**Kick-off: five-jaw socket base for plug-in electricity meters**

Utilities and electrical contractors need an outdoor wall box that holds a socket watt-hour meter between the supply and a building's main breaker. We plan 50,000 a year.

**It must mate with**
- Meters to ANSI C12.7 and C12.10: blades 19 x 2.4 mm, 73 mm apart across and 74 mm in height, with a level fifth blade at nine o'clock; rim 176.5 mm, dome up to 164 mm.
- Supply conduit from above, 1-1/4 NPT.
- Load conduit through the bottom or either side (44 mm hole), or at one place in the back (22.2, 35 or 50.4 mm). Unused openings stay closed.
- Copper wire from 6 to 2/0 AWG, tightened to 5.6 N m. The fifth blade's wire is 14 to 10 AWG, at 2 N m. Every terminal is worked from the front.

**Ratings**
- 600 V AC, 125 A continuous, 200 A at most; temperature rise no more than 65 K at 125 A.
- Through air: 9.5 mm between poles, 12.7 mm from live metal to the enclosure.
- Outdoors, -30 to 60 °C, in driving rain.

**Use**
- Wall space 230 mm wide and 380 mm high, all fittings included. One person holds it up while fixing it, so 3.2 kg at most.
- The meter goes in by hand with at most 445 N, and takes at least 100 N to pull out.
- The cover comes off without tools over a fitted meter, once the utility's wire seal or padlock (8 mm shackle) is removed.

**Cost and making**
- Works cost: 24 US dollars.
- The maker is a press shop for electrical enclosures. Its dies can't set one form within another. After painting, the line has only screwdrivers and a riveting press.

# The design

**What loads the box**

The electrician loads it harder than the meter does. On an M8 x 1 screw, 5.6 N m gives about 5.6 / (0.2 x 0.008) = 3.5 kN. At the small terminal, 2 N m on an M5 gives 2 kN. Pushing the meter home puts up to 445 N on whatever stops it. The continuous 125 A sets the copper, and the two air gaps set the layout.

**Where the wires go**

The meter fixes four jaws, 73 x 74 mm apart. Each needs a lug whose screw faces forward. A lug straight out to the side would have a vertical trough 66.5 mm off centre, and stiff 2/0 wire from a central hub would need two bends to reach it. I turn each lug 45 degrees about its jaw. The upper troughs then point at the hub, and the lower ones at the middle of the box's foot.

The neutral could stand outside one pole's lugs, with a straight run for its wires. With the meter central, the box would grow to about 235 mm wide, over the limit. Between the poles there are 53 mm free, and a neutral 29 mm wide fits there.

The box is 203 x 292 mm. Another 50 mm of height would ease the bends, but hub and closed latch already bring the total to about 341 mm, and 391 mm is too much.

**Holding the meter without a ring**

A separate clamping ring would be one more part to make and seal. Instead, the cover traps the rim: its opening is 172 mm, so it overlaps the 176.5 mm rim by about 2 mm all round. A raised bead 10 mm high makes room for the rim. Behind it, two curved steel supports stop the meter's base. Each takes 222 N; at a 25 mm lever on a 90 x 2 mm section that is about 93 MPa, easy for S355.

**Jaws that grip and conduct**

Each jaw is one folded strip of CuCr1Zr, 1.2 mm thick and 19 mm long. Its slot is 1.4 mm at rest, so a blade spreads each leaf 0.5 mm. A stainless spring behind the leaves backs them up. I estimate 85 N a side. Over ten leaves, with dry friction of 0.43, that gives about 370 N; grease lowers it.

The narrowest path is the two slit walls: 2 x 17.5 x 1.2 = 42 mm2, or 3.0 A/mm2 at 125 A. A steel guide closes each main jaw's outer end and carries the bolt's nut.

**Lugs for a price**

Solid copper lugs would conduct better, but the cost aim rules them out. A 6061-T6 extrusion gives trough, hook and tongue in one section. Its narrowest section, the 18 x 4.3 mm wall beside the hook's groove, carries 125 A at 1.6 A/mm2. The neutral is a similar extrusion, 53 mm long, with two wire places.

The wire is laid in, not threaded through. A steel cap hooks over the trough, and tightening its screw lifts the cap 1.3 mm behind a catch. Treated as a simple beam over about 20 mm, the cap sees some 870 MPa beside its screw hole. That calls for C45, hardened and tempered, 3.5 mm thick.

**Keeping live metal away**

Two BMC blocks, 33 mm high, carry the jaws and cradles. The cradles' tongues sit 3 mm deep in the blocks, which takes the screwdriver's torque. The jaw bolts enter from behind, and their heads end 18.6 mm above the steel platform. The cradles' undersides are 13.8 mm off the back. Nothing live comes closer to the enclosure.

**Sheet, rain and the way in**

The enclosure is 1.2 mm galvanised steel. In 1.5 mm it would gain nearly 0.5 kg and use up the weight allowance. At this volume, dies pay for themselves. Body and bottom are stamped and folded, so they share simple bends clear of the forms; the keeper is a flat stamping. Cover and top cap are drawn, and the cover's opening is pierced afterwards. Their inside radii are as small as 1.5 mm, tight for drawing this sheet, so a draw trial must settle them before the dies are made.

Hinge pins would mean more parts and more holes. The cover instead tucks 5.5 mm behind the top cap's skirt and stands on a keeper at the foot. Its top rises on as a baffle, 11 mm above the skirt's edge. A stainless latch swings through the keeper's slot.

The sheet is thinner than one pitch of the pipe thread (2.2 mm), so the hub is separate: die-cast A380, with the taper thread cut on a lathe. It sits on an EPDM gasket.

Single knockouts are sheared, but for narrow ties. The back needs three sizes at one place, which our dies can't form, so its two outer rings are scored with a pointed cutter.

**One earth path**

The bonding screw joins the neutral to the body. Two bare pips on the body's sides touch the cover's bare flanges.

**Bought parts**

Screws, clinch and weld nuts, washers, key pins and support rivets are bought. Every screw but the lugs' is M5.

**Order of assembly**

1. Press nuts and key pins into the sheet; spot weld bottom, keeper and top cap to the body; paint.
2. Rivet in the supports.
3. On the bench, set cradles on the blocks and bolt the jaws on from behind. Add the fifth jaw and its terminal to the left block.
4. Screw in the blocks, then the neutral. Hook on the caps and drive their screws.
5. Fit gasket and hub.
6. Rivet the latch to the cover and hang the cover with the latch raised.

**Check against the brief**

- Meter blades and rim: met; jaws at 73 x 74 mm, fifth jaw level on the left, rim overlapped by about 2 mm.
- Cover over a 164 mm dome: to be tested. Tilted 16 degrees, the opening passes 172 x cos 16° less the sheet, about 165 mm. That is tight. The whole path, tilt and slide together, must be worked out; if it binds, the baffle must be shorter.
- Conduits: met; 1-1/4 NPT on top, 44 mm in bottom and sides, and 22.2, 35 and 50.4 mm in the back. Level with the side holes, the back opening's centre would be 29 mm above the bottom's flange, and an ordinary locknut for 1-1/2 inch conduit, more than 58 mm across, would foul the flange. The centre therefore sits 6 mm higher, where a locknut of up to 70 mm clears. That leaves the load wires a little less room to bend.
- Wire sizes and front access: met; the main troughs are 11 mm wide for 2/0 wire of about 10.6 mm, the small wire way 6 mm for 10 AWG of about 3 mm.
- 5.6 N m: to be tested. The cap works near its yield of roughly 1,000 MPa, and only if hardened for it: C45 in its usual tempered state yields at about 490 MPa. The cap's drawing must give the hardness, which the model doesn't yet.
- 2 N m: to be tested. In 1.5 mm strip, the small terminal's collar would bend at about 350 MPa, right at its yield. Its strip is therefore 2 mm thick: 350 x (1.5 / 2)² = about 200 MPa.
- 65 K rise at 125 A, and 200 A at most: to be tested.
- Air gaps: met; about 12 mm between poles at the closest, from the fifth jaw's link to the neutral (at least 9.5), and 13.8 mm to the enclosure (at least 12.7). The insulation at 600 V is to be tested.
- Rain and temperature: to be tested, with a meter or a blank in the opening.
- Wall space: met; 205.4 x 341 mm with the latch shut, within 230 x 380 mm.
- Mass: met; 2.76 kg of 3.2 kg.
- Meter forces, 445 and 100 N: to be tested, greased and dry. The 370 N leaves out spreading the leaves on entry, and 100 N takes friction of 100 / 850 = 0.12, which grease may undercut. Spring force and mouth angle must be settled on both.
- Cover without tools, seal and padlock: met, but for the dome above; the lock hole is 10 mm and hangs 8 mm below the keeper, beside a slot for the wire seal.
- 24 dollars: not costed, which must be done before release. Aluminium lugs, thin sheet and few screw sizes serve it.

Three more weak spots stay open. Pulling the meter cuts the load, as there is no bypass, and the upper jaws stay live; we must ask the buyer whether a bypass is needed. The danger label must say so, and call for the main breaker to be off first, for insulating gloves and a face shield, and for a blank in the opening whenever the meter is out. The largest back ring holds by about 16 mm2 of steel, some 4 kN in straight shear, so it must be prised out; if that bends the back, its ties must be narrower. The thin latch shows tampering, but won't stop a crowbar; if the buyer wants more, it must be thicker.

design.py (build123d, millimetres) builds the pieces and their assembly, and ends with product, the parts list, where each made piece names the folder of its shop programs. Its other words: bodies: what moves as one, the first standing still; joins: how the copies of a body hold; joints: a tree, each at 0 in the pose drawn; after: joints that move first; holds_by: the pair that keeps a setting, or hand, or load; stops: copies that meet at the end of a range; order: each copy with the way it comes from, and how far; show: about six seconds of the product at work; stands: false if it is held, hung or bolted down; mounted: what a wall, door or bench holds; comes_out: pulls right out; carries: the load of its use; yearly: how many are made in a year; spec: the ratings, loads, sizes and flows of such a product; turn: leaves its place by turning; tools: tool points with their payload.

FILE: design.py
"""Five-jaw ringless meter socket: 600 V, 125 A continuous, 200 A at most, with a 1-1/4 inch hub."""
from math import acos, atan2, cos, degrees, hypot, radians, sin, sqrt, tan

from build123d import *


# The box is drawn as it lies on its back: x across, y up the wall, z out from the wall.
T, BEND_R, DRAW_R = 1.2, 1.2, 1.5  # sheet of the enclosure
BOX_W, BOX_H, FRONT, METER_Y = 203, 292, 85, 153
HANG = 5.2  # the latch's toe hangs this far below the box
M5, M5_PITCH, M5_CLEAR = 5, 0.8, 5.5  # every screw but the lugs'
JAW_BOLT_L, HUB_SCREW_L, BASE_SCREW_L, BOND_SCREW_L = 20, 12, 10, 8
CLINCH_D, WELD_NUT_W, WELD_NUT_H, WAVE_T = 6.4, 9, 4.2, 0.5  # nuts and wave washers

# Jaws for a socket meter (ANSI C12.7): blades 19 x 2.4, 73 apart across. They are drawn at rest, and spring apart for a blade.
JAW_X, JAW_Y = 36.5, 37
JAW_T, JAW_R, JAW_W, JAW_L, JAW_H = 1.2, 1, 13.4, 19, 29
JAW_GAP, MOUTH_ANGLE, LEAF_END, SLIT_W, SLIT_Z = 1.4, 35, 12.5, 1.5, 18  # greased; set open, not shut, for about 85 N a side
WALL_X, LEAF_X, FOLD_R = (JAW_W - JAW_T) / 2, (JAW_GAP + JAW_T) / 2, JAW_R + JAW_T / 2
APEX = JAW_H - JAW_T / 2 - FOLD_R + FOLD_R / tan(radians(MOUTH_ANGLE / 2))
THROAT = APEX - (WALL_X - LEAF_X) / tan(radians(MOUTH_ANGLE))
JAW_LINE = [(WALL_X, JAW_T / 2), (WALL_X, APEX), (LEAF_X, THROAT), (LEAF_X, LEAF_END)]
SPRING_T, SPRING_R, SPRING_L, SPRING_Z, SPRING_REACH = 0.4, 3.3, 15, 8.2, 9.7
SPRING_PINCH = 0.2  # each tip is bent this far into the leaf that it presses
BARB_W, BARB_L = 1.2, 0.8  # it lies in the leaf's slit
SPRING_TIP = JAW_GAP / 2 + JAW_T - SPRING_PINCH + SPRING_T / 2 / sqrt(2)
SPRING_LINE, BARB_LINE = ([(SPRING_REACH, SPRING_Z), (x, SPRING_Z + SPRING_REACH - x)] for x in (SPRING_TIP, SPRING_TIP - BARB_L / sqrt(2)))
GUIDE_T, GUIDE_W, PRONG_W, PRONG_X, PRONG_END, FORK_X, GUIDE_X = 1.5, 9.4, 2.3, -11.5, -3.6, -7, 10.7
GUIDE_LINE = [(PRONG_X, PRONG_END), (PRONG_X, JAW_T + GUIDE_T / 2), (GUIDE_X, JAW_T + GUIDE_T / 2), (GUIDE_X, JAW_H)]

# Insulator blocks
BLOCK_W, BLOCK_H, BLOCK_END, BLOCK_END_W, DRAFT = 24.5, 33, 14.6, 26, 1
LUG_ANGLE, SEAT_DEPTH, SEAT_PLAY, RELIEF_D, RELIEF_DEPTH = 45, 3, 0.2, 3.6, 5
RECESS_D, RECESS_Y, RECESS_FLOOR, SQUARE = 11.5, 17.5, 5, 11
POCKET, WEB, WASHER_T = 17, 9.5, 1.2  # room for the jaw bolts
RIB_Y, RIB_H, LINK_SEAT = 10, 3, 1
LUG_PLACES = [Location((0, v * JAW_Y), v * LUG_ANGLE) for v in (1, -1)]

# Lay-in lugs, measured from the screw's axis and the cap's face
LUG_L, LUG_X, TONGUE_T, TONGUE_TAIL, CAP_DROP = 18, 30, 5, 5, 3.2
TROUGH_R, TROUGH_Z, LUG_BASE = 5.5, -10, -21  # for 6 AWG to 2/0 AWG, tightened to 5.6 N m
OUTER_WALL, LIP_TOP, LIP_UNDER = 9, -6, -9.3
OVERHANG_X, GROOVE_X, GROOVE_H, BACK_X = -8.5, -10.7, 5.1, -15  # the groove takes the cap's tongue
CAP_T, CAP_R = 3.5, 5.25
CAP_HEEL, CAP_TONGUE_W, CAP_FOOT, CAP_SINK = -7, 11, -13.6, 9
EAR_W, EAR_X, WINDOW_ANGLE, WINDOW_W, WINDOW_R = 27, (0.5, 4), 30, 18.6, 0.5  # the window opens this far round the bend
CAP_LEG = OUTER_WALL + 0.1 + CAP_T
CAP_LINE = [(GROOVE_X + 0.1, -CAP_T / 2), *[(CAP_LEG - CAP_T / 2, z) for z in (-CAP_T / 2, CAP_FOOT)]]
CATCH_X, CATCH_W, CATCH_H, CATCH_LEAD = CAP_LEG + 0.2, 1.4, 1.3, 0.5  # the screw lifts the cap's leg behind the lip's catch, which locks it
LIP_X, CATCH_Z = CATCH_X + CATCH_W, LIP_UNDER - CATCH_H
LUG_SCREW_D, LUG_PITCH, LUG_SCREW_L, SLOT_ANGLES = 8, 1, 16, (0, 0, 30, 110, 90, 25)
NEUTRAL_L, NEUTRAL_BASE, NOTCH_FLOOR = 53, -23, -11.5
NEUTRAL_Y = (NEUTRAL_L - LUG_L) / 2
SPOT_D, SPOT_Z, BOND_WASHER_T = 10.6, -20.3, 1  # the bonding screw's head lies under the trough's floor
PIN_D, PIN_L, PIN_HOLE, PIN_FIT, PIN_Y = 3, 6, 3.5, 3.4, 10.5  # two pins in the platform key the neutral against the lug screws' torque

# Fifth terminal, measured from the fifth jaw's axis and the link's underside
LINK_T, LINK_W, LINK_TAIL, LINK_HEAD_L, LINK_HEAD_W, BOLT_FIT = 3, 13, 11, 6, 16, 5.3
COLLAR_T, COLLAR_X, COLLAR_W, COLLAR_L, COLLAR_TOP, COLLAR_FOOT = 2, 20, 15, 19, 14.8, -4.5
WIRE_WAY, WAIST_Z = 6, (6.3, 9)  # the legs close in beside the screw, so that 14 to 10 AWG wire stays under it
COLLAR_LINE = [*[((COLLAR_W - COLLAR_T) / 2, z) for z in (COLLAR_TOP - COLLAR_T / 2, WAIST_Z[1])],
               *[((WIRE_WAY + COLLAR_T) / 2, z) for z in (WAIST_Z[0], COLLAR_FOOT)]]
COLLAR_WINDOW = (LINK_W + 0.5, LINK_T + 0.5)
TERMINAL_SCREW_L = 12

# Body
FLOOR_Y, BODY_TOP, BODY_D, BODY_R = 3.7, 289, 83.2, 1.5
STEP, STEP_Z, STEP_ANGLE = 3, 61, 45  # the sides step in under the cover's flanges
SIDE_X, INNER_X = (BOX_W - T) / 2, BOX_W / 2 - STEP - T
BODY_LINE = [(SIDE_X, T / 2), (SIDE_X, STEP_Z), (SIDE_X - STEP, STEP_Z + STEP / tan(radians(STEP_ANGLE))), (SIDE_X - STEP, BODY_D)]
PLATFORM_L, PLATFORM_W, PLATFORM_H, PLATFORM_R = 98, 90, 3, 4
DIMPLE_D, DIMPLE_H, DIMPLE_X = 14, 3, 79
DIMPLE_LOW, DIMPLE_HIGH = 29, 262
WALL_SCREWS = [(s * DIMPLE_X, y) for s in (-1, 1) for y in (DIMPLE_LOW, DIMPLE_HIGH)]
DIMPLES = WALL_SCREWS + [(0, DIMPLE_HIGH)]  # the one above the live parts stays closed
FIXINGS = [(s * JAW_X, METER_Y + v * RECESS_Y) for s in (-1, 1) for v in (-1, 1)] + [(0, METER_Y)]
PINS = [(0, METER_Y + v * PIN_Y) for v in (-1, 1)]
WALL_HOLE = 7  # pierced, not left as knockouts; the wall screws' heads close them
KO_H, KO_CRACK, TIE_W = 0.9, 0.04, 3  # knockouts are sheared through but for their ties; the coat seals the crack
TIES = {22.2: 1, 35: 2, 44: 2, 50.4: 3, 7: 1}  # by diameter: 1/2, 1, 1-1/4 and 1-1/2 inch conduit, earth wire; the innermost lets go first
KO_Y, BACK_KO, BACK_RINGS = 50, 22.2, (35, 50.4)  # a locknut of 70 clears the bottom's flange
SCORE_FOIL, SCORE_ANGLE = 0.05, 60  # the two rings are scored, not sheared, as a die here can't set one form within another
SCORE_ARC = {d: 360 / TIES[d] - degrees(2 * TIE_W / d) for d in BACK_RINGS}  # from tie to tie
SIDE_KO, SIDE_KO_Y, SIDE_KO_Z = 44, 44, 31.5  # with a flat for a locknut of 58
DECK = T + PLATFORM_H

# Bottom and keeper; like the top cap and hub they stand upright: x across, y toward the wall, z up
FLANGE_H, LIP_Z, END_FLANGE_W, SIDE_FLANGE_Z = 11, 81.6, 194, (4, 60)
FLOOR_KOS = [*[((s * 62, -42), 44) for s in (-1, 1)], ((0, -48), 22.2)]  # their locknuts clear the keeper and the cover's flange
FLOOR_SLUGS = FLOOR_KOS + [((35, -18), 7)]
BOTTOM_ACROSS = [(BOX_W / 2 - 1.5 * T, z) for z in (T / 2, FLANGE_H)]
BOTTOM_ALONG = [(T / 2 - LIP_Z, FLANGE_H), (T / 2 - LIP_Z, T / 2), (-1.5 * T, T / 2), (-1.5 * T, FLANGE_H)]
DRAIN_D, DRAINS = 3.2, [(-88, -66), (88, -66)]
KEEPER_T, KEEPER_W, KEEPER_Z, KEEPER_R = 1.5, 30, (70.5, 92.5), 3  # spot welded under the bottom
KEEPER_SLOT_W, KEEPER_SLOT_Z = 21.5, (84.6, 88)

# Top cap and hub
SKIRT_H, CAP_FRONT, HUB_Z, HUB_HOLES = 14, 87, 42, (66.7, 54)
RIM_D, RIM_H, ENTRY_D = 53, 2.4, 46  # raised rim round the wire entry
HUB_L, HUB_W, HUB_FLANGE, HUB_CORNER = 82.6, 70, 7, 5
HUB_D, HUB_H, HUB_WALL, HUB_DRAFT = 66.5, 26.5, 3, 1.5
NPT_D, NPT_PITCH, NPT_L = 42.2, 25.4 / 11.5, 18  # 1-1/4 NPT (ASME B1.20.1), drawn plain at the pipe's diameter
NPT_GAUGE, NPT_TAPER = 40.218, 1 / 16  # pitch diameter at the mouth, from which the thread narrows
NPT_BORE = 39.15  # the taper thread is cut in a straight bore, which flattens its crests
THROAT_D, STOP_Z, STOP_T = 34.2, 5, 3  # rounded conduit stop, which keeps the wires off the pipe's end
PAD_D = 9  # four pads seat on the cap and set the gasket's squeeze
GASKET_T, GASKET_SET = 1.5, 1.2  # free and squeezed

# Cover and label
COVER_W, COVER_FLANGE, COVER_CORNER = 201, 11, 3.5
TUCK, RAIN_LAP, BAFFLE_W = 5.5, 11, 193  # behind the skirt the top turns in between the sides, and rises on as a baffle
SKIRT_Y = BOX_H - SKIRT_H
COVER_H = SKIRT_Y + TUCK
BAFFLE_LINE = [(SKIRT_Y, -T / 2), (COVER_H + DRAW_R + T / 2, -T / 2), (SKIRT_Y + RAIN_LAP - T / 2, -COVER_FLANGE)]
SWING, RAMP = 20, 5  # the sides' edges slope back under the cap, so that the cover tilts this far and slides down
SWUNG = Vector(SKIRT_Y, FRONT) + Vector(TUCK, -T - 0.15).rotate(Axis.Z, -SWING)
SWING_NOTCH = [*[(y, SWUNG.Y + (SWUNG.X - y) * tan(radians(RAMP))) for y in (SWUNG.X - 30, BODY_TOP + 1)], (BODY_TOP + 1, FRONT)]
PIP_D, PIP_H, PIP_Z = 3, COVER_W / 2 - 2 * T - INNER_X, 77  # a bare pip on each side of the body earths the cover's bare flange
PIP_FREE = 1.5  # the sides' edges are bent this many degrees further out than they sit, so that the pips press
BEAD_FOOT, BEAD_TOP, BEAD_H, BEAD_R, OPENING = 95, 92, 10, 6, 172  # it traps a socket meter's rim of 176.5 (ANSI C12.10), and tilts over its dome
NOTCH_W, NOTCH_H, NOTCH_DEPTH, NOTCH_R = 34, FLOOR_Y, 4, 1.5  # the cover stands on the keeper; its flange runs on unbroken below
LABEL_L, LABEL_W, LABEL_T, LABEL_AT = 96, 36, 0.2, (-49.5, 259)

# Latch, measured from its pivot with the arm level
PIVOT, LATCH_POSE = (31.5, 6.7), 27
LATCH_T, LATCH_GAP, EYE_R, ARM_TOP, ARM_TAPER = 1.5, 0.7, 6, 9, 12
HOOK_OUT, HOOK_IN, HOOK_ANGLE, TAB_END, TAB_H, TAB_RELIEF = 41, 25.5, 45, -21, 7, 2.4
TAB_ROOT = ARM_TOP - 2 * LATCH_T
TAB_START = -sqrt(HOOK_OUT ** 2 - TAB_ROOT ** 2)
TAB_LINE = [(TAB_ROOT - 1, LATCH_T / 2), (ARM_TOP - LATCH_T / 2, LATCH_T / 2), (ARM_TOP - LATCH_T / 2, TAB_H)]
LOCK_D, LOCK_AT, SEAL_SLOT, SEAL_AT = 10, (-28.7, -16.9), (10, 2.3), (-32.5, -8.2)
RIVET_HEAD, RIVET_HEAD_H, RIVET_ROUND = 6.5, 1.3, 0.8
SHOULDER_D, TAIL_D, UPSET_D, UPSET_H = 4, 3, 4.6, 1.2

# Meter supports: radius from the meter's axis, and height
SUPPORT_T, SUPPORT_BEND_R, SUPPORT_L, SUPPORT_ANGLE, SUPPORT_EDGE_R = 2, 2, 90, 28, 80
SUPPORT_TOP, SUPPORT_SEAT = FRONT - T - SUPPORT_T / 2, 77
SUPPORT_LINE = [(0, 81), (77.5, 81), (82.5, SUPPORT_SEAT), (87, SUPPORT_SEAT), (91, SUPPORT_TOP), (120, SUPPORT_TOP)]
SUPPORT_FOOT, RIVET_D, RIVET_HOLE, RIVET_Y, RIVET_Z = 63, 4, 4.2, 35, 69.5  # riveted to the sides
GRIP = T + SUPPORT_T

LOW = (Align.CENTER, Align.CENTER, Align.MIN)
HIGH = (Align.CENTER, Align.CENTER, Align.MAX)
FROM_LEFT = (Align.MIN, Align.CENTER)


def both_sides(half):
    """A line and its mirror image, as one."""
    return [(-x, z) for x, z in reversed(half)] + half


def strip(line, t, r):
    """Section of a strip that is bent along a centre line, with inside radius r."""
    with BuildSketch() as section:
        with BuildLine():
            FilletPolyline(line, radius=r + t / 2)
        trace(line_width=t)
    return section.sketch


def folded(line, t, r, length, plane=Plane.XZ):
    """A bent strip, centred on the plane of its section."""
    with BuildPart() as sheet:
        with BuildSketch(plane):
            add(strip(line, t, r))
        extrude(amount=length / 2, both=True)
    return sheet.part


def near(builder, *points):
    """The corners of a sketch that lie nearest to the points."""
    return [builder.vertices().sort_by_distance((*p, 0))[0] for p in points]


def slug(d):
    """A knockout's slug, hanging on its ties in a hole of diameter d through sheet that lies on z = 0."""
    with BuildPart() as disc:
        with BuildSketch(Plane.XY.offset(KO_H)):
            Circle(d / 2 - KO_CRACK)
            with PolarLocations(d / 2, TIES[d], start_angle=90):
                Rectangle(TIE_W, TIE_W)
            Circle(d / 2 + KO_CRACK, mode=Mode.INTERSECT)
        extrude(amount=T)
    return disc.part


def score(d):
    """One arc of the V-groove round a knockout's ring."""
    half = T * tan(radians(SCORE_ANGLE / 2))
    with BuildPart() as groove:
        with BuildSketch(Plane.XZ):
            Polygon((d / 2, 0), (d / 2 + half, T), (d / 2 - half, T), align=None)
        revolve(axis=Axis.Z, revolution_arc=SCORE_ARC[d])
        with PolarLocations(d / 2, 2, angular_range=SCORE_ARC[d], endpoint=True):
            Cone(0, half, T, align=LOW)
    return groove.part


def make_body():
    sides = [Plane((s * BOX_W / 2, SIDE_KO_Y, SIDE_KO_Z), x_dir=(0, 0, 1), z_dir=(-s, 0, 0)) for s in (-1, 1)]
    pips = [Plane((s * INNER_X, METER_Y, PIP_Z), z_dir=(s, 0, 0)) for s in (-1, 1)]
    with BuildPart() as body:
        with Locations((0, (FLOOR_Y + BODY_TOP) / 2)):
            add(folded(both_sides(BODY_LINE), T, BODY_R, BODY_TOP - FLOOR_Y))
        for z, mode in ((T, Mode.ADD), (0, Mode.SUBTRACT)):  # platform, mounting dimples and pips
            with BuildSketch(Plane((0, METER_Y, z + PLATFORM_H))):
                RectangleRounded(PLATFORM_L, PLATFORM_W, PLATFORM_R)
            extrude(amount=-PLATFORM_H, taper=-45, mode=mode)
            with Locations(*[(x, y, T - z) for x, y in DIMPLES]):
                Cone(DIMPLE_D / 2, DIMPLE_D / 2 + DIMPLE_H, DIMPLE_H, align=HIGH, mode=mode)
            with Locations(*[plane.offset(z) for plane in pips]):
                Cone(PIP_D / 2 + PIP_H, PIP_D / 2, PIP_H, align=LOW, mode=mode)
        for places, d in ((WALL_SCREWS, WALL_HOLE), (FIXINGS, CLINCH_D), (PINS, PIN_HOLE)):
            with Locations(*places):
                Hole(d / 2)
        for places, d in (([(0, KO_Y)], BACK_KO), (sides, SIDE_KO)):
            with Locations(*places):
                Cylinder(d / 2, 2 * T, align=LOW, mode=Mode.SUBTRACT)
                add(slug(d))
        for d in BACK_RINGS:
            with Locations((0, KO_Y, SCORE_FOIL)), PolarLocations(0, TIES[d]):
                add(score(d), mode=Mode.SUBTRACT)
        with Locations(*[(0, METER_Y + v * RIVET_Y, RIVET_Z) for v in (-1, 1)]):
            Cylinder(RIVET_HOLE / 2, BOX_W, rotation=(0, 90, 0), mode=Mode.SUBTRACT)
        with BuildSketch(Plane.YZ):
            Polygon(*SWING_NOTCH, align=None)
        extrude(amount=BOX_W, both=True, mode=Mode.SUBTRACT)
    return body.part


def make_bottom():
    with BuildPart() as bottom:
        add(folded(BOTTOM_ALONG, T, BEND_R, END_FLANGE_W, Plane.YZ))
        with Locations((0, -sum(SIDE_FLANGE_Z) / 2)):
            add(folded(both_sides(BOTTOM_ACROSS), T, BEND_R, SIDE_FLANGE_Z[1] - SIDE_FLANGE_Z[0]))
        with Locations(*DRAINS):
            Hole(DRAIN_D / 2)
        for place, d in FLOOR_SLUGS:
            with Locations(place):
                Hole(d / 2)
                add(slug(d))
    return bottom.part


def make_keeper():
    with BuildPart() as keeper:
        with BuildSketch():
            with Locations((0, -sum(KEEPER_Z) / 2)):
                RectangleRounded(KEEPER_W, KEEPER_Z[1] - KEEPER_Z[0], KEEPER_R)
            with Locations((0, -sum(KEEPER_SLOT_Z) / 2)):
                RectangleRounded(KEEPER_SLOT_W, KEEPER_SLOT_Z[1] - KEEPER_SLOT_Z[0], 0.5, mode=Mode.SUBTRACT)
        extrude(amount=KEEPER_T)
    return keeper.part


def top_cap_form(skirt):
    with BuildPart() as cap:
        with BuildSketch():
            with Locations((0, HUB_Z + (T - CAP_FRONT) / 2)):
                RectangleRounded(BOX_W + 2 * T, CAP_FRONT + T, BODY_R + 2 * T)
        extrude(amount=-skirt)
        fillet(cap.edges().group_by(Axis.Z)[-1], DRAW_R + T)
        Cone(RIM_D / 2 + RIM_H, RIM_D / 2, RIM_H, align=LOW)
        fillet(cap.edges(Select.LAST).filter_by(GeomType.CIRCLE), DRAW_R + T)
        offset(amount=-T, openings=cap.faces().sort_by(Axis.Z)[0])
    return cap.part


def make_top_cap():
    with BuildPart() as cap:
        add(top_cap_form(SKIRT_H))
        Hole(ENTRY_D / 2)
        with GridLocations(*HUB_HOLES, 2, 2):
            Hole(CLINCH_D / 2)
    return cap.part


def make_hub():
    lean, tube = tan(radians(HUB_DRAFT)), NPT_D / 2 + HUB_WALL + 0.7
    mouth, roof, foot = HUB_D / 2 - HUB_WALL, HUB_H - HUB_WALL, STOP_Z - STOP_T
    with BuildPart() as hub:
        with BuildSketch():
            RectangleRounded(HUB_L, HUB_W, HUB_CORNER)
        extrude(amount=HUB_FLANGE, taper=HUB_DRAFT)
        fillet(hub.edges().group_by(Axis.Z)[-1], 0.5)
        Cone(HUB_D / 2, HUB_D / 2 - HUB_H * lean, HUB_H, align=LOW)
        fillet(hub.edges().filter_by(GeomType.CIRCLE).filter_by(lambda e: e.is_closed).sort_by(Axis.Z)[-2], 0.8)
        fillet(hub.edges().group_by(Axis.Z)[-1], 2.5)
        with BuildSketch(Plane.XZ) as hollow:  # cored from below
            Polygon((0, 0), (mouth, 0), (mouth - roof * lean, roof), (tube, roof), (tube - (roof - foot) * lean, foot),
                    (THROAT_D / 2, foot), (THROAT_D / 2, STOP_Z), (NPT_D / 2, STOP_Z), (NPT_D / 2, HUB_H), (0, HUB_H), align=None)
            fillet(near(hollow, (mouth, roof), (tube, roof)), 1.5)
            fillet(near(hollow, (THROAT_D / 2, foot), (THROAT_D / 2, STOP_Z)), 1.4)
        revolve(axis=Axis.Z, mode=Mode.SUBTRACT)
        with Locations((0, 0, -GASKET_SET)), GridLocations(*HUB_HOLES, 2, 2):
            Cone(PAD_D / 2, PAD_D / 2 + 0.1, GASKET_SET, align=LOW)
            Cone(3.2, 3, GASKET_SET + HUB_FLANGE, align=LOW, mode=Mode.SUBTRACT)
    return hub.part


def make_gasket():
    with BuildPart() as gasket:
        with BuildSketch():
            RectangleRounded(HUB_L - 1, HUB_W - 1, HUB_CORNER)
            Circle(HUB_D / 2 - HUB_WALL, mode=Mode.SUBTRACT)
            with GridLocations(*HUB_HOLES, 2, 2):
                Circle(PAD_D / 2 + 0.2, mode=Mode.SUBTRACT)
        extrude(amount=GASKET_T)
    return gasket.part


def cover_form(flange):
    with BuildPart() as cover:
        Box(COVER_W, COVER_H, flange, align=(Align.CENTER, Align.MIN, Align.MAX))
        fillet(cover.edges().filter_by(Axis.Z).group_by(Axis.Y)[0], COVER_CORNER)
        fillet(cover.edges().group_by(Axis.Z)[-1].sort_by(Axis.Y)[:-1], DRAW_R + T)
        with Locations((0, METER_Y)):
            Cone(BEAD_FOOT, BEAD_TOP, BEAD_H, align=LOW)
        fillet(cover.edges(Select.LAST).filter_by(GeomType.CIRCLE).sort_by(Axis.Z)[0], DRAW_R + T)
        fillet(cover.edges().sort_by(Axis.Z)[-1], BEAD_R)
        offset(amount=-T, openings=[cover.faces().sort_by(Axis.Z)[0], cover.faces().sort_by(Axis.Y)[-1]])
    return cover.part


def make_cover():
    with BuildPart() as cover:
        add(cover_form(COVER_FLANGE))
        add(folded(BAFFLE_LINE, T, DRAW_R, BAFFLE_W, Plane.YZ))
        with Locations((0, METER_Y)):
            Hole(OPENING / 2)
        with Locations(PIVOT):
            Hole(TAIL_D / 2 + 0.05)
        with BuildSketch():
            RectangleRounded(NOTCH_W, 2 * NOTCH_H, NOTCH_R)
        extrude(amount=-NOTCH_DEPTH, mode=Mode.SUBTRACT)
    return cover.part


def make_label():
    with BuildPart() as label:
        with BuildSketch():
            with Locations(LABEL_AT):
                RectangleRounded(LABEL_L, LABEL_W, 2.5)
            with Locations((0, METER_Y)):
                Circle(BEAD_FOOT + 2.5, mode=Mode.SUBTRACT)  # its corner clears the bead
        extrude(amount=LABEL_T)
    return label.part


def latch_outline():
    heel = Vector(0, -EYE_R).rotate(Axis.Z, -ARM_TAPER)
    crook = heel + Vector(-sqrt(HOOK_IN ** 2 - EYE_R ** 2), 0).rotate(Axis.Z, -ARM_TAPER)
    toe_in, toe_out = (Vector(-r, 0).rotate(Axis.Z, HOOK_ANGLE) for r in (HOOK_IN, HOOK_OUT))
    relief = [(x, TAB_ROOT - 0.8) for x in (TAB_END + TAB_RELIEF, TAB_END)]
    with BuildSketch() as outline:
        with BuildLine():
            Polyline((EYE_R, 0), (EYE_R, ARM_TOP), (TAB_END + TAB_RELIEF, ARM_TOP), *relief, (TAB_END, TAB_ROOT), (TAB_START, TAB_ROOT))
            RadiusArc((TAB_START, TAB_ROOT), toe_out, -HOOK_OUT)
            Line(toe_out, toe_in)
            RadiusArc(toe_in, crook, HOOK_IN)
            Line(crook, heel)
            RadiusArc(heel, (EYE_R, 0), -EYE_R)
        make_face()
        fillet(near(outline, (EYE_R, ARM_TOP)), ARM_TOP - 1)
        fillet(near(outline, *[(v.X, v.Y) for v in (toe_in, toe_out, crook)]), 3)
        fillet(near(outline, (TAB_END + TAB_RELIEF, ARM_TOP), *relief), 0.75)
        Circle(SHOULDER_D / 2 + 0.1, mode=Mode.SUBTRACT)
        with Locations(LOCK_AT):
            Circle(LOCK_D / 2, mode=Mode.SUBTRACT)
        with Locations(SEAL_AT):
            SlotOverall(*SEAL_SLOT, mode=Mode.SUBTRACT)
    return outline.sketch


def make_latch():
    with BuildPart() as latch:
        extrude(latch_outline(), amount=LATCH_T)
        with Locations(((TAB_START + TAB_END) / 2, 0)):
            add(folded(TAB_LINE, LATCH_T, LATCH_T, TAB_END - TAB_START, Plane.YZ))
    return latch.part


def make_latch_rivet():
    with BuildPart() as rivet:
        Cylinder(SHOULDER_D / 2, LATCH_GAP + LATCH_T, align=LOW)
        Cylinder(TAIL_D / 2, T, align=HIGH)
        with Locations((0, 0, LATCH_GAP + LATCH_T)):
            Cylinder(RIVET_HEAD / 2, RIVET_HEAD_H, align=LOW)
        fillet(rivet.edges().sort_by(Axis.Z)[-1], RIVET_ROUND)
        with Locations((0, 0, -T)):
            Cylinder(UPSET_D / 2, UPSET_H, align=HIGH)
    return rivet.part


def support_form(length, foot):
    edge, flange = INNER_X - SUPPORT_T - SUPPORT_BEND_R, INNER_X - SUPPORT_T / 2
    with BuildPart() as support:
        with BuildSketch(Plane.XZ):
            add(strip(SUPPORT_LINE, SUPPORT_T, SUPPORT_BEND_R))
        revolve(axis=Axis.Z)
        with Locations((edge, 0)):
            Box(edge / 2, length, FRONT, align=(Align.MAX, Align.CENTER, Align.MIN), mode=Mode.INTERSECT)
        add(folded([(edge - 0.5, SUPPORT_TOP), (flange, SUPPORT_TOP), (flange, foot)], SUPPORT_T, SUPPORT_BEND_R, length))
    return support.part


def make_support():
    corner = SUPPORT_L / 2 / tan(radians(SUPPORT_ANGLE))
    with BuildPart() as support:
        add(support_form(SUPPORT_L, SUPPORT_FOOT))
        with BuildSketch():
            Polygon((0, 0), (corner, -SUPPORT_L / 2), (INNER_X, -SUPPORT_L / 2), (INNER_X, SUPPORT_L / 2), (corner, SUPPORT_L / 2), align=None)
            Circle(SUPPORT_EDGE_R, mode=Mode.SUBTRACT)
        extrude(amount=FRONT, mode=Mode.INTERSECT)
        with Locations(*[(INNER_X, v * RIVET_Y, RIVET_Z) for v in (-1, 1)]):
            Cylinder(RIVET_HOLE / 2, 2 * GRIP, rotation=(0, 90, 0), mode=Mode.SUBTRACT)
    return support.part


def make_block():
    half, wide = BLOCK_W / 2, BLOCK_END_W / 2
    tips = [(LUG_PLACES[0] * Pos(BLOCK_END, b)).position for b in (-wide, wide)]
    waist = (half, tips[0].Y - (tips[0].X - half) * tan(radians(LUG_ANGLE)))
    shoulder = (-half, tips[1].Y - (tips[1].X + half) * tan(radians(LUG_ANGLE)))
    end = [waist, *[(p.X, p.Y) for p in tips], shoulder]
    with BuildPart() as block:
        with BuildSketch() as plan:
            Polygon(*end, *[(x, -y) for x, y in reversed(end)], align=None)
            fillet(near(plan, waist, (half, -waist[1])), 8)
            fillet(near(plan, *[(x, v * y) for x, y in end[1:] for v in (-1, 1)]), 2)
        extrude(amount=BLOCK_H, taper=DRAFT)
        fillet(block.edges().group_by(Axis.Z)[-1], 0.6)
        with Locations((0, 0, BLOCK_H)):  # two ribs key the fifth jaw and its link
            Box(BLOCK_W - 2.5, 2 * RIB_Y, RIB_H, align=LOW)
        with BuildSketch(Plane.XY.offset(BLOCK_H - LINK_SEAT)):
            Rectangle(BLOCK_W, JAW_W + 2 * SEAT_PLAY)
        extrude(amount=LINK_SEAT + RIB_H, taper=-DRAFT, mode=Mode.SUBTRACT)
        with BuildSketch(Plane.XY.offset(BLOCK_H)):  # seats of the tongues, and of the guides' prongs
            with Locations(*[place * Pos(-TONGUE_TAIL - SEAT_PLAY, 0) for place in LUG_PLACES]):
                Rectangle(LUG_X, LUG_L + 2 * SEAT_PLAY, align=FROM_LEFT)
            with Locations(*[(0, v * (JAW_Y + PRONG_X + 2)) for v in (-1, 1)]):
                Rectangle(GUIDE_W + 2 * SEAT_PLAY, GUIDE_T + 2 * SEAT_PLAY + 4)
        extrude(amount=-SEAT_DEPTH, mode=Mode.SUBTRACT)
        with BuildSketch(Plane.XY.offset(BLOCK_H - RELIEF_DEPTH)):
            with Locations(*[place * Pos(0.5 - TONGUE_TAIL, b * (LUG_L / 2 - 1.5)) for place in LUG_PLACES for b in (-1, 1)]):
                Circle(RELIEF_D / 2)
        extrude(amount=RELIEF_DEPTH, taper=-DRAFT, mode=Mode.SUBTRACT)
        with BuildSketch(Plane.XY.offset(BLOCK_H)):
            with GridLocations(0, 2 * RECESS_Y, 1, 2):
                Circle(RECESS_D / 2)
        extrude(amount=RECESS_FLOOR - BLOCK_H, taper=DRAFT, mode=Mode.SUBTRACT)
        with BuildSketch(Plane.XY.offset(BLOCK_H - WEB)):
            RectangleRounded(SQUARE, SQUARE, 0.6)
        extrude(amount=WEB + RIB_H, taper=-DRAFT, mode=Mode.SUBTRACT)
        with BuildSketch():
            RectangleRounded(POCKET + 1, POCKET + 1, 3)
            with GridLocations(0, 2 * JAW_Y, 1, 2):
                Circle(POCKET / 2 + 0.5)
        extrude(amount=BLOCK_H - WEB, taper=DRAFT, mode=Mode.SUBTRACT)
        with BuildSketch():
            with Locations(*[(0, v * RECESS_Y) for v in (-1, 1)]):
                Circle(M5_CLEAR / 2)
        with BuildSketch(Plane.XY.offset(BLOCK_H - WEB)):
            with Locations(*[(0, v * JAW_Y) for v in (-1, 1)]):
                Circle(M5_CLEAR / 2)
        extrude(amount=WEB, taper=-DRAFT, mode=Mode.SUBTRACT)
    return block.part


def trough_section(base, *tail):
    """Section of a lay-in lug; tail lists the corners between the top's inner end and the back."""
    knee = -GROOVE_H - 3
    with BuildSketch() as section:
        Polygon((-OUTER_WALL, base), (OUTER_WALL, base), (OUTER_WALL, LIP_UNDER), (CATCH_X, LIP_UNDER), (CATCH_X, CATCH_Z + CATCH_LEAD),
                (CATCH_X + CATCH_LEAD, CATCH_Z), (LIP_X, CATCH_Z), (LIP_X, LIP_TOP), (0, LIP_TOP), (0, -GROOVE_H), (GROOVE_X, -GROOVE_H),
                (GROOVE_X, 0), (OVERHANG_X, 0), (OVERHANG_X, CAP_DROP), *tail, (BACK_X, knee), (-OUTER_WALL, knee - 5), align=None)
        with Locations((0, TROUGH_Z + 10)):
            SlotCenterToCenter(20, 2 * TROUGH_R, rotation=90, mode=Mode.SUBTRACT)
        fillet(near(section, (-OUTER_WALL, base), (OUTER_WALL, base), (BACK_X, knee), (-OUTER_WALL, knee - 5)), 3)
        fillet(near(section, (LIP_X, CATCH_Z), (LIP_X, LIP_TOP), (TROUGH_R, LIP_TOP), (-TROUGH_R, -GROOVE_H), (OVERHANG_X, CAP_DROP), tail[0]), 0.4)
    return section.sketch


def cradle_section():
    end, under = -LUG_X - TONGUE_TAIL, CAP_DROP - TONGUE_T
    return trough_section(LUG_BASE, (end, CAP_DROP), (end, under), (BACK_X, under))


def neutral_section():
    return trough_section(NEUTRAL_BASE, (BACK_X, CAP_DROP))


def make_cradle():
    with BuildPart() as cradle:
        extrude(Plane.XZ * cradle_section(), amount=LUG_L / 2, both=True)
        with Locations((-LUG_X, 0)):
            Hole(M5_CLEAR / 2)
    return cradle.part


def make_neutral():
    with BuildPart() as neutral:
        extrude(Plane.XZ * neutral_section(), amount=NEUTRAL_L / 2, both=True)
        with Locations((0, 0, NOTCH_FLOOR)):  # room for the caps' ears
            Box(2 * LIP_X, NEUTRAL_L - 2 * LUG_L, -NOTCH_FLOOR, align=(Align.MIN, Align.CENTER, Align.MIN), mode=Mode.SUBTRACT)
        with Locations((0, 0, SPOT_Z)):
            Cylinder(SPOT_D / 2, -SPOT_Z, align=LOW, mode=Mode.SUBTRACT)
        Hole(M5_CLEAR / 2)
        with GridLocations(0, 2 * PIN_Y, 1, 2):
            Hole(PIN_FIT / 2)
    return neutral.part


def lug_cap_plan(end):
    half = [(CAP_LINE[0][0], CAP_TONGUE_W / 2), (CAP_HEEL, CAP_TONGUE_W / 2), (CAP_HEEL, LUG_L / 2), (EAR_X[0], LUG_L / 2), (EAR_X[1], EAR_W / 2), (end, EAR_W / 2)]
    with BuildSketch() as plan:
        Polygon(*[(x, -y) for x, y in half], *reversed(half), align=None)
        fillet(near(plan, *[(x, v * y) for x, y in half[:3] for v in (-1, 1)]), 1)
        fillet(near(plan, *[(x, v * y) for x, y in half[3:5] for v in (-1, 1)]), 3)
    return plan.sketch


def make_lug_cap():
    slant = [(CAP_LEG - CAP_T - CAP_R + (z + CAP_T + CAP_R) * tan(radians(WINDOW_ANGLE)), z) for z in (1, LIP_UNDER)]
    with BuildPart() as window:  # the lug's lip passes through it
        with BuildSketch(Plane.XZ):
            Polygon(*slant, (LIP_X, LIP_UNDER), (LIP_X, 1), align=None)
        extrude(amount=WINDOW_W / 2, both=True)
        fillet(window.edges(), WINDOW_R)
    with BuildPart() as cap:
        add(folded(CAP_LINE, CAP_T, CAP_R, EAR_W))
        extrude(lug_cap_plan(LIP_X), amount=CAP_FOOT, dir=(0, 0, 1), mode=Mode.INTERSECT)
        add(window.part, mode=Mode.SUBTRACT)
        CounterSinkHole(LUG_SCREW_D / 2, CAP_SINK / 2, counter_sink_angle=90)
    return cap.part


def make_jaw():
    with BuildPart() as jaw:
        add(folded(both_sides(JAW_LINE), JAW_T, JAW_R, JAW_L))
        with Locations((0, 0, SLIT_Z)):
            Box(JAW_W, SLIT_W, JAW_H, align=LOW, mode=Mode.SUBTRACT)
        with Locations((0, 0, LEAF_END)):
            Box(JAW_W / 2, SLIT_W, JAW_H, align=LOW, mode=Mode.SUBTRACT)
        Hole(M5_CLEAR / 2, depth=JAW_T)
    return jaw.part


def make_jaw_spring():
    with BuildPart() as spring:
        add(folded(both_sides(SPRING_LINE), SPRING_T, SPRING_R, SPRING_L))
        add(folded(both_sides(BARB_LINE), SPRING_T, SPRING_R, BARB_W))
    return spring.part


def make_guide():
    with BuildPart() as guide:
        add(folded(GUIDE_LINE, GUIDE_T, BEND_R, GUIDE_W))
        fillet(guide.edges().filter_by(Axis.X).group_by(Axis.Z)[-1], 1.5)
        with BuildSketch():
            with Locations((FORK_X - 10, 0)):
                SlotOverall(20, GUIDE_W - 2 * PRONG_W)
        extrude(amount=JAW_H, both=True, mode=Mode.SUBTRACT)
        Hole(M5_CLEAR / 2)
    return guide.part


def make_link():
    neck = COLLAR_X + WIRE_WAY / 2 + COLLAR_T + SEAT_PLAY
    with BuildPart() as link:
        with BuildSketch():
            with Locations(((neck + LINK_HEAD_L - LINK_TAIL) / 2, 0)):
                RectangleRounded(neck + LINK_HEAD_L + LINK_TAIL, LINK_W, 1)
            with Locations((neck, 0)):
                RectangleRounded(LINK_HEAD_L, LINK_HEAD_W, 1, align=FROM_LEFT)
            Circle(BOLT_FIT / 2, mode=Mode.SUBTRACT)
        extrude(amount=LINK_T)
    return link.part


def make_collar():
    with BuildPart() as collar:
        add(folded(both_sides(COLLAR_LINE), COLLAR_T, BEND_R, COLLAR_L))
        Box(COLLAR_W, *COLLAR_WINDOW, align=LOW, mode=Mode.SUBTRACT)
        Hole(M5_CLEAR / 2)
    return collar.part


def make_pan_screw(length, slotted=False):
    with BuildPart() as screw:  # ISO 7045, or slotted ISO 1580
        Cylinder(4.75, 3 if slotted else 3.7, align=LOW)
        fillet(screw.edges().sort_by(Axis.Z)[-1], 1.5 if slotted else 2)
        with Locations((0, 0, 1.6)):
            if slotted:
                Box(10, 1.2, 3, align=LOW, mode=Mode.SUBTRACT)
            else:
                Box(4.8, 1, 3, align=LOW, mode=Mode.SUBTRACT)
                Box(1, 4.8, 3, align=LOW, mode=Mode.SUBTRACT)
        Cylinder(M5 / 2, length, align=HIGH)
    return screw.part


def make_hub_screw():
    with BuildPart() as screw:
        with BuildSketch():
            RegularPolygon(4, 6, major_radius=False)
        extrude(amount=5.2)
        Cone(9.2, 4, 5.2, align=LOW, mode=Mode.INTERSECT)
        Cylinder(5.4, 1.1, align=LOW)
        with Locations((0, 0, 3.8)):
            Box(1.2, 10, 2, align=LOW, mode=Mode.SUBTRACT)
        Cylinder(M5 / 2, HUB_SCREW_L, align=HIGH)
    return screw.part


def make_lug_screw():
    with BuildPart() as screw:
        with Locations((0, 0, 5 - LUG_SCREW_L)):
            Sphere(5)
            Cylinder(5, LUG_SCREW_L - 5, align=LOW)
        Cylinder(LUG_SCREW_D / 2, LUG_SCREW_L, align=HIGH, mode=Mode.INTERSECT)
        chamfer(screw.edges().sort_by(Axis.Z)[-1], 0.5)
        Box(LUG_SCREW_D, 1.2, 4.5, mode=Mode.SUBTRACT)
    return screw.part


def make_washer(bore, d, t):
    with BuildPart() as washer:  # waved or conical, drawn flat
        Cylinder(d / 2, t, align=LOW)
        Hole(bore / 2)
    return washer.part


def make_weld_nut():
    with BuildPart() as nut:  # DIN 928, without its pips
        Box(WELD_NUT_W, WELD_NUT_W, WELD_NUT_H, align=LOW)
        Hole(M5 / 2)
    return nut.part


def make_clinch_nut():
    with BuildPart() as nut:
        Cylinder(4.35, 2, align=LOW)
        Cylinder(CLINCH_D / 2, 0.9, align=HIGH)
        Hole(M5 / 2)
    return nut.part


def make_key_pin():
    with BuildPart() as pin:
        Cylinder(PIN_D / 2, PIN_L, align=HIGH)
        chamfer(pin.edges().sort_by(Axis.Z)[0], 0.5)
        Cylinder(PIN_HOLE / 2 + 0.05, T, align=HIGH)  # the serrated neck that clinches in the sheet
        Cylinder(2.6, 0.3, align=LOW)  # the head sinks flush when it is pressed
    return pin.part


def make_rivet():
    with BuildPart() as rivet:
        with BuildSketch(Plane.XZ):
            with BuildLine():
                Polyline((3.5, 0), (RIVET_D / 2, 0), (RIVET_D / 2, -GRIP), (3.5, -GRIP))
                RadiusArc((3.5, -GRIP), (0, -GRIP - 2.4), 3.75)
                Line((0, -GRIP - 2.4), (0, 2.4))
                RadiusArc((0, 2.4), (3.5, 0), 3.75)
            make_face()
        revolve(axis=Axis.Z)
    return rivet.part

# Where everything sits
UPRIGHT = Pos(0, 0, HANG)
WALL = UPRIGHT * Rot(90, 0, 0)
METER = WALL * Pos(0, METER_Y)
TOP = UPRIGHT * Pos(0, -HUB_Z, BOX_H)
COVER = WALL * Pos(0, 0, FRONT)
LATCH = COVER * Pos(*PIVOT)
FLIP = Rot(180, 0, 0)
SIDES = [METER * Rot(0, 0, a) for a in (180, 0)]  # left, right
BLOCKS = [side * Pos(JAW_X, 0, DECK) for side in SIDES]
SEAT = BLOCK_H - SEAT_DEPTH + TONGUE_T
MAIN_JAWS = [block * Location((0, v * JAW_Y, SEAT), 90 - 90 * v) for block in BLOCKS for v in (1, -1)]
FIFTH = BLOCKS[0] * Pos(0, 0, BLOCK_H - LINK_SEAT)
COLLAR = FIFTH * Pos(COLLAR_X, 0)
JAWS = MAIN_JAWS + [FIFTH * Location((0, 0, LINK_T), 90)]
CRADLES = [block * place * Pos(LUG_X, 0, SEAT - CAP_DROP) for block in BLOCKS for place in LUG_PLACES]
NEUTRAL = METER * Pos(0, 0, DECK - NEUTRAL_BASE)
LUGS = CRADLES + [NEUTRAL * Pos(0, v * NEUTRAL_Y) for v in (1, -1)]
BOLTS = [jaw * Pos(0, 0, BLOCK_H - WEB - SEAT) * FLIP for jaw in JAWS]
BLOCK_SCREWS = [WALL * Pos(x, y, DECK + RECESS_FLOOR) for x, y in FIXINGS[:4]]
BONDING_SCREW = NEUTRAL * Pos(0, 0, SPOT_Z)
HUB_SCREWS = [TOP * place for place in GridLocations(*HUB_HOLES, 2, 2).local_locations]
TERMINAL_SCREW = COLLAR * Pos(0, 0, LINK_T + TERMINAL_SCREW_L)

if __name__ == "__main__":
    clinch, support, rivet, block, cradle = make_clinch_nut(), make_support(), make_rivet(), make_block(), make_cradle()
    jaw, spring, guide, cap, lug_screw = make_jaw(), make_jaw_spring(), make_guide(), make_lug_cap(), make_lug_screw()
    weld_nut, lock_washer = make_weld_nut(), make_washer(5.3, 10, WAVE_T)
    bolt, screw, hub_screw, washer = make_pan_screw(JAW_BOLT_L), make_pan_screw(BASE_SCREW_L), make_hub_screw(), make_washer(5.1, 16, WASHER_T)
    assembly = Compound(children=[
        WALL * make_body(),  # Body-1
        UPRIGHT * Pos(0, 0, FLOOR_Y) * make_bottom(),  # Bottom-1
        UPRIGHT * Pos(0, 0, FLOOR_Y - KEEPER_T) * make_keeper(),  # Keeper-1
        TOP * make_top_cap(),  # Top cap-1
        *[WALL * Pos(x, y, PLATFORM_H) * FLIP * clinch for x, y in FIXINGS],  # Clinch nut
        *[place * Pos(0, 0, -T) * FLIP * clinch for place in HUB_SCREWS],  # Clinch nut
        *[WALL * Pos(x, y, PLATFORM_H) * FLIP * make_key_pin() for x, y in PINS],  # Key pin
        TOP * make_gasket(),  # Hub gasket-1
        TOP * Pos(0, 0, GASKET_SET) * make_hub(),  # Hub-1
        *[place * Pos(0, 0, GASKET_SET + HUB_FLANGE) * hub_screw for place in HUB_SCREWS],  # Hub screw
        *[side * support for side in SIDES],  # Meter support
        *[side * Pos(INNER_X + T, v * RIVET_Y, RIVET_Z) * Rot(0, 90, 0) * rivet for side in SIDES for v in (-1, 1)],  # Support rivet
        *[place * block for place in BLOCKS],  # Insulator block
        *[place * cradle for place in CRADLES],  # Lug cradle
        *[place * jaw for place in JAWS],  # Jaw
        *[place * spring for place in JAWS],  # Jaw spring
        *[place * Rot(0, 0, 90) * guide for place in MAIN_JAWS],  # Blade guide
        *[place * Pos(0, 0, JAW_T + GUIDE_T) * weld_nut for place in MAIN_JAWS],  # Weld nut
        COLLAR * Pos(0, 0, COLLAR_TOP - COLLAR_T - WELD_NUT_H) * weld_nut,  # Weld nut-5
        JAWS[4] * Pos(0, 0, JAW_T) * weld_nut,  # Weld nut-6
        *[place * washer for place in BOLTS],  # Spring washer
        *[place * Pos(0, 0, WASHER_T) * bolt for place in BOLTS],  # Jaw bolt
        FIFTH * make_link(),  # Terminal link-1
        COLLAR * make_collar(),  # Terminal collar-1
        TERMINAL_SCREW * make_pan_screw(TERMINAL_SCREW_L, slotted=True),  # Terminal screw-1
        *[place * lock_washer for place in BLOCK_SCREWS],  # Lock washer
        *[place * Pos(0, 0, WAVE_T) * screw for place in BLOCK_SCREWS],  # Block screw
        NEUTRAL * make_neutral(),  # Neutral body-1
        BONDING_SCREW * make_washer(5.1, 10, BOND_WASHER_T),  # Bonding washer-1
        BONDING_SCREW * Pos(0, 0, BOND_WASHER_T) * make_pan_screw(BOND_SCREW_L),  # Bonding screw-1
        *[place * cap for place in LUGS],  # Lug cap
        *[place * Location((0, 0, TROUGH_Z - TROUGH_R + LUG_SCREW_L), a) * lug_screw for place, a in zip(LUGS, SLOT_ANGLES)],  # Lug screw
        COVER * make_cover(),  # Cover-1
        COVER * make_label(),  # Danger label-1
        LATCH * Pos(0, 0, (LATCH_GAP - WAVE_T) / 2) * make_washer(4.3, 9, WAVE_T),  # Wave washer-1
        LATCH * Location((0, 0, LATCH_GAP), -LATCH_POSE) * make_latch(),  # Latch-1
        LATCH * make_latch_rivet(),  # Latch rivet-1
    ])


def made(folder, material, finish, **more):
    return {"folder": folder, "material": material, "finish": finish, **more}


def thread(male, d, pitch, z0, z1):
    return [{"male": male, "d": d, "pitch": pitch, "from": [0, 0, z0], "to": [0, 0, z1]}]


def bought(name, threads=()):
    return {"bought": name, "material": "steel", "finish": "zinc steel", "threads": list(threads)}


def at(place):
    return list(place.position)


def copies(name, *numbers):
    return [f"{name}-{n}" for n in numbers]


def keeper_meets(y, reach, normal, side):
    """The latch's turn from its pose at which an edge, reach from the pivot, meets the keeper's corner."""
    dx, dy = KEEPER_W / 2 - PIVOT[0], y - PIVOT[1]
    return degrees(atan2(dy, dx) + side * acos(reach / hypot(dx, dy))) - normal + LATCH_POSE


LATCH_SHUT = keeper_meets(FLOOR_Y, EYE_R, -90 - ARM_TAPER, 1)
LATCH_BACK = keeper_meets(FLOOR_Y - KEEPER_T, ARM_TOP, -270, -1) - 360
GALVANISED, GREY, TIN, ZINC = "galvanised steel DX51D", "#a9b0b0 paint", "tin", "zinc steel"
OUT, BACK, UP, DOWN = [0, -1, 0], [0, 1, 0], [0, 0, 1], [0, 0, -1]
SCREWS = ["terminal screw"] + [f"lug screw {n}" for n in range(1, 7)]
SKIRT_EDGE = {"at": at(COVER * Pos(0, SKIRT_Y)), "axis": [-1, 0, 0]}


def way(place, *vector):
    return list((place * Pos(*vector)).position - place.position)


def put(names, direction, travel=40):
    return {"put": names if isinstance(names, list) else [names], "from": direction, "travel": travel}


def jaw_steps(n):
    """A jaw with its nut and spring is built aside, set on the block and bolted from behind."""
    place = JAWS[n - 1]
    nut = [put("Weld nut-6", way(place, 0, 1, 0))] if n == 5 else [
        {"group": f"guide {n}", "steps": [{"put": [f"Blade guide-{n}"]}, put(f"Weld nut-{n}", OUT)]},
        {"put": [f"@guide {n}"], "path": [way(place, 0, 0, 5.1), way(place, 0, 30, 0)]}]
    return [{"group": f"jaw {n}", "steps": [{"put": [f"Jaw-{n}"]}, *nut, put(f"Jaw spring-{n}", way(place, 0, -1, 0))]},
            put(f"@jaw {n}", OUT), put(f"Spring washer-{n}", BACK), put(f"Jaw bolt-{n}", BACK, 50)]


product = {
    "name": "Five-jaw ringless meter socket, outdoor",
    "yearly": 50000,
    "pieces": {
        "Body": made("body", GALVANISED, GREY),
        "Bottom": made("bottom", GALVANISED, GREY),
        "Keeper": made("keeper", GALVANISED, GREY),
        "Top cap": made("top_cap", GALVANISED, GREY),
        "Cover": made("cover", GALVANISED, GREY),
        "Danger label": made("label", "polyester film", "aluminium"),
        "Latch": made("latch", "stainless steel 304", "stainless steel"),
        "Latch rivet": made("latch_rivet", "stainless steel 304", "stainless steel", set=True),
        "Hub": made("hub", "aluminium A380", "#c2c3c5 paint"),
        "Hub gasket": made("gasket", "rubber EPDM", "black rubber"),
        "Meter support": made("support", "structural steel S355", ZINC),
        "Insulator block": made("block", "BMC", "#b5191f plastic"),
        "Jaw": made("jaw", "copper CuCr1Zr", TIN),
        "Jaw spring": made("jaw_spring", "stainless spring steel 301", "stainless steel", flexible=True),
        "Blade guide": made("guide", "steel DC01", ZINC),
        "Lug cradle": made("cradle", "aluminium 6061-T6", TIN),
        "Neutral body": made("neutral", "aluminium 6061-T6", TIN),
        "Lug cap": made("lug_cap", "steel C45", ZINC, threads=thread(False, LUG_SCREW_D, LUG_PITCH, 0, -CAP_T)),
        "Terminal link": made("link", "phosphor bronze", TIN),
        "Terminal collar": made("collar", "structural steel S355", ZINC),
        "Lug screw": bought("slotted set screw M8x1 x 16, oval point", thread(True, LUG_SCREW_D, LUG_PITCH, 0, -LUG_SCREW_L)),
        "Terminal screw": bought("slotted pan head screw ISO 1580 M5x12", thread(True, M5, M5_PITCH, 0, -TERMINAL_SCREW_L)),
        "Hub screw": bought("slotted hexagon washer head screw M5x12, serrated, with sealing patch", thread(True, M5, M5_PITCH, 0, -HUB_SCREW_L)),
        "Weld nut": bought("square weld nut DIN 928 M5", thread(False, M5, M5_PITCH, 0, WELD_NUT_H)),  # the fifth jaw's is only keyed, pips up
        "Spring washer": bought("conical contact washer NF E 25-511 L, 5.1 x 16 x 1.2"),
        "Bonding washer": bought("conical contact washer NF E 25-511 Z, 5.1 x 10 x 1"),
        "Key pin": bought("self-clinching pin 3 x 6"),
        "Jaw bolt": {"bought": "ISO7045 M5x20"},
        "Block screw": {"bought": "ISO7045 M5x10"},
        "Bonding screw": {"bought": "ISO7045 M5x8"},
        "Clinch nut": {"bought": "CLINCH M5"},
        "Support rivet": {"bought": "RIVET 4x3.2"},
        "Wave washer": {"bought": "DIN137 M4", "material": "stainless steel 304", "finish": "stainless steel"},
        "Lock washer": {"bought": "DIN137 M5", "finish": "zinc steel"},
    },
    "bodies": {"box": ["Body-1"], "cover": ["Cover-1", "Danger label-1", "Latch rivet-1", "Wave washer-1"], "latch": ["Latch-1"],
               "terminal screw": ["Terminal screw-1"], **{f"lug screw {n}": [f"Lug screw-{n}"] for n in range(1, 7)}},
    "joins": [["Bottom-1", "Body-1", "weld"], ["Keeper-1", "Bottom-1", "weld"], ["Top cap-1", "Body-1", "weld"],  # spot welds
              *[[f"Clinch nut-{n}", "Body-1" if n < 6 else "Top cap-1", "press"] for n in range(1, 10)],  # nuts and pins are self-clinching
              *[[f"Weld nut-{n}", f"Blade guide-{n}" if n < 5 else "Terminal collar-1", "weld"] for n in range(1, 6)],
              *[[f"Jaw spring-{n}", f"Jaw-{n}", "clamp"] for n in range(1, 6)],
              *[[f"Key pin-{n}", "Body-1", "press"] for n in (1, 2)], ["Danger label-1", "Cover-1", "glue"], ["Latch rivet-1", "Cover-1", "stake"]],
    "joints": [
        # the cover tilts under the skirt's edge; once its foot is off the keeper, it slides down and comes away
        {"name": "cover", "type": "hinge", "on": "box", "moves": "cover", **SKIRT_EDGE, "range": [0, SWING], "after": {"latch": -30}, "holds_by": "hand"},
        {"name": "latch", "type": "hinge", "on": "cover", "moves": "latch", "at": at(LATCH), "axis": OUT,
         "range": [LATCH_BACK, LATCH_SHUT], "holds_by": ["Wave washer-1", "Latch-1"]},
        {"name": "terminal screw", "type": "screw", "on": "box", "moves": "terminal screw", "at": at(TERMINAL_SCREW), "axis": OUT,
         "pitch": M5_PITCH, "range": [0, 5400], "comes_out": True},
        # once its screw is out, a cap unhooks so that the wire can be laid in
        *[{"name": f"lug screw {n}", "type": "screw", "on": "box", "moves": f"lug screw {n}", "at": at(place), "axis": OUT,
           "pitch": LUG_PITCH, "range": [0, 5400], "comes_out": True} for n, place in enumerate(LUGS, 1)]],
    "stops": [*[{"joint": "latch", "at": a, "between": ["Latch-1", "Keeper-1"]} for a in (LATCH_BACK, LATCH_SHUT)],
              {"joint": "cover", "at": 0, "between": ["Cover-1", "Meter support-1"]}, {"joint": "cover", "at": SWING, "between": ["Cover-1", "Body-1"]}],
    "order": [
        {"put": ["Body-1"]}, put(copies("Clinch nut", 1, 2, 3, 4, 5), BACK), put(copies("Key pin", 1, 2), BACK),
        {"group": "floor", "steps": [{"put": ["Bottom-1"]}, put("Keeper-1", DOWN)]}, put("@floor", DOWN),
        {"group": "roof", "steps": [{"put": ["Top cap-1"]}, put(copies("Clinch nut", 6, 7, 8, 9), DOWN)]}, put("@roof", UP),
        put(copies("Meter support", 1, 2), OUT), put(copies("Support rivet", 1, 2), [-1, 0, 0]), put(copies("Support rivet", 3, 4), [1, 0, 0]),
        {"group": "left block", "steps": [
            {"put": ["Insulator block-1"]}, put(copies("Lug cradle", 1, 2), OUT), *jaw_steps(1), *jaw_steps(2),
            {"group": "terminal", "steps": [{"put": ["Terminal collar-1"]}, put("Weld nut-5", UP), put("Terminal link-1", [-1, 0, 0], 50), put("Terminal screw-1", OUT)]},
            put("@terminal", OUT), *jaw_steps(5)]},
        {"group": "right block", "steps": [{"put": ["Insulator block-2"]}, put(copies("Lug cradle", 3, 4), OUT), *jaw_steps(3), *jaw_steps(4)]},
        put("@left block", OUT, 100), put("@right block", OUT, 100),
        put(copies("Lock washer", 1, 2, 3, 4), OUT, 100), put(copies("Block screw", 1, 2, 3, 4), OUT, 100),
        put("Neutral body-1", OUT, 100), put("Bonding washer-1", OUT, 100), put("Bonding screw-1", OUT, 100),
        *[{"put": [f"Lug cap-{n}"], "path": [way(place, 0, 0, -CATCH_H - 0.1), way(place, 5.5, 0, 0), way(place, 0, 0, 90)]} for n, place in enumerate(LUGS, 1)],
        put(copies("Lug screw", *range(1, 7)), OUT, 100),
        put("Hub gasket-1", UP), put("Hub-1", UP), put(copies("Hub screw", 1, 2, 3, 4), UP),
        {"group": "door", "steps": [{"put": ["Cover-1"]}, put("Danger label-1", OUT), put("Wave washer-1", OUT), put("Latch-1", OUT), put("Latch rivet-1", OUT)]},
        # the cover is hung with its latch raised
        {"put": ["@door"], "turn": {**SKIRT_EDGE, "angle": SWING - 4}, "path": [[0, -1, 2.5 - RAIN_LAP], [0, -120, 0]]}],
    "show": [{"move": {"latch": -45}, "seconds": 0.8}, {"move": {"cover": SWING}, "seconds": 0.8},
             *[{"move": {name: turn for name in SCREWS}, "seconds": 1.4} for turn in (2880, 0)],
             {"move": {"cover": 0}, "seconds": 0.8}, {"move": {"latch": LATCH_SHUT}, "seconds": 1}],
    "spec": {"volts": 600, "hz": 60, "ka": 10, "watts_lost": 14, "cooling": "AN", "grams": 2760,
             "amps": 200,  # at most, on 2/0 copper; 125 continuous
             "ip": "IP24",  # only with a meter or a blank in the opening
             "use": "outdoor", "celsius": [-30, 60], "size": [205.4, 98, 325],
             "mates": [["Hub-1", "NPT 1-1/4"], ["Jaw-1", "socket meter"]],
             "loads": [{"joint": "lug screw 1", "newton_metres": 5.6}, {"joint": "terminal screw", "newton_metres": 2}],
             # the utility cuts the seal and switches the load off; the cover's foot is pulled out first, and the upper jaws stay live
             "swap": {"pull": OUT, "grip": "Cover-1", "release": "latch", "live": True, "tools": True}},
    "carries": [{"on": copies("Meter support", 1, 2), "newtons": 445, "way": BACK},  # pushing the meter home
                {"on": copies("Jaw", 1, 2, 3, 4, 5), "newtons": 380, "way": OUT}],  # pulling it out
    "stands": False,
    "mounted": ["Body-1"],
}
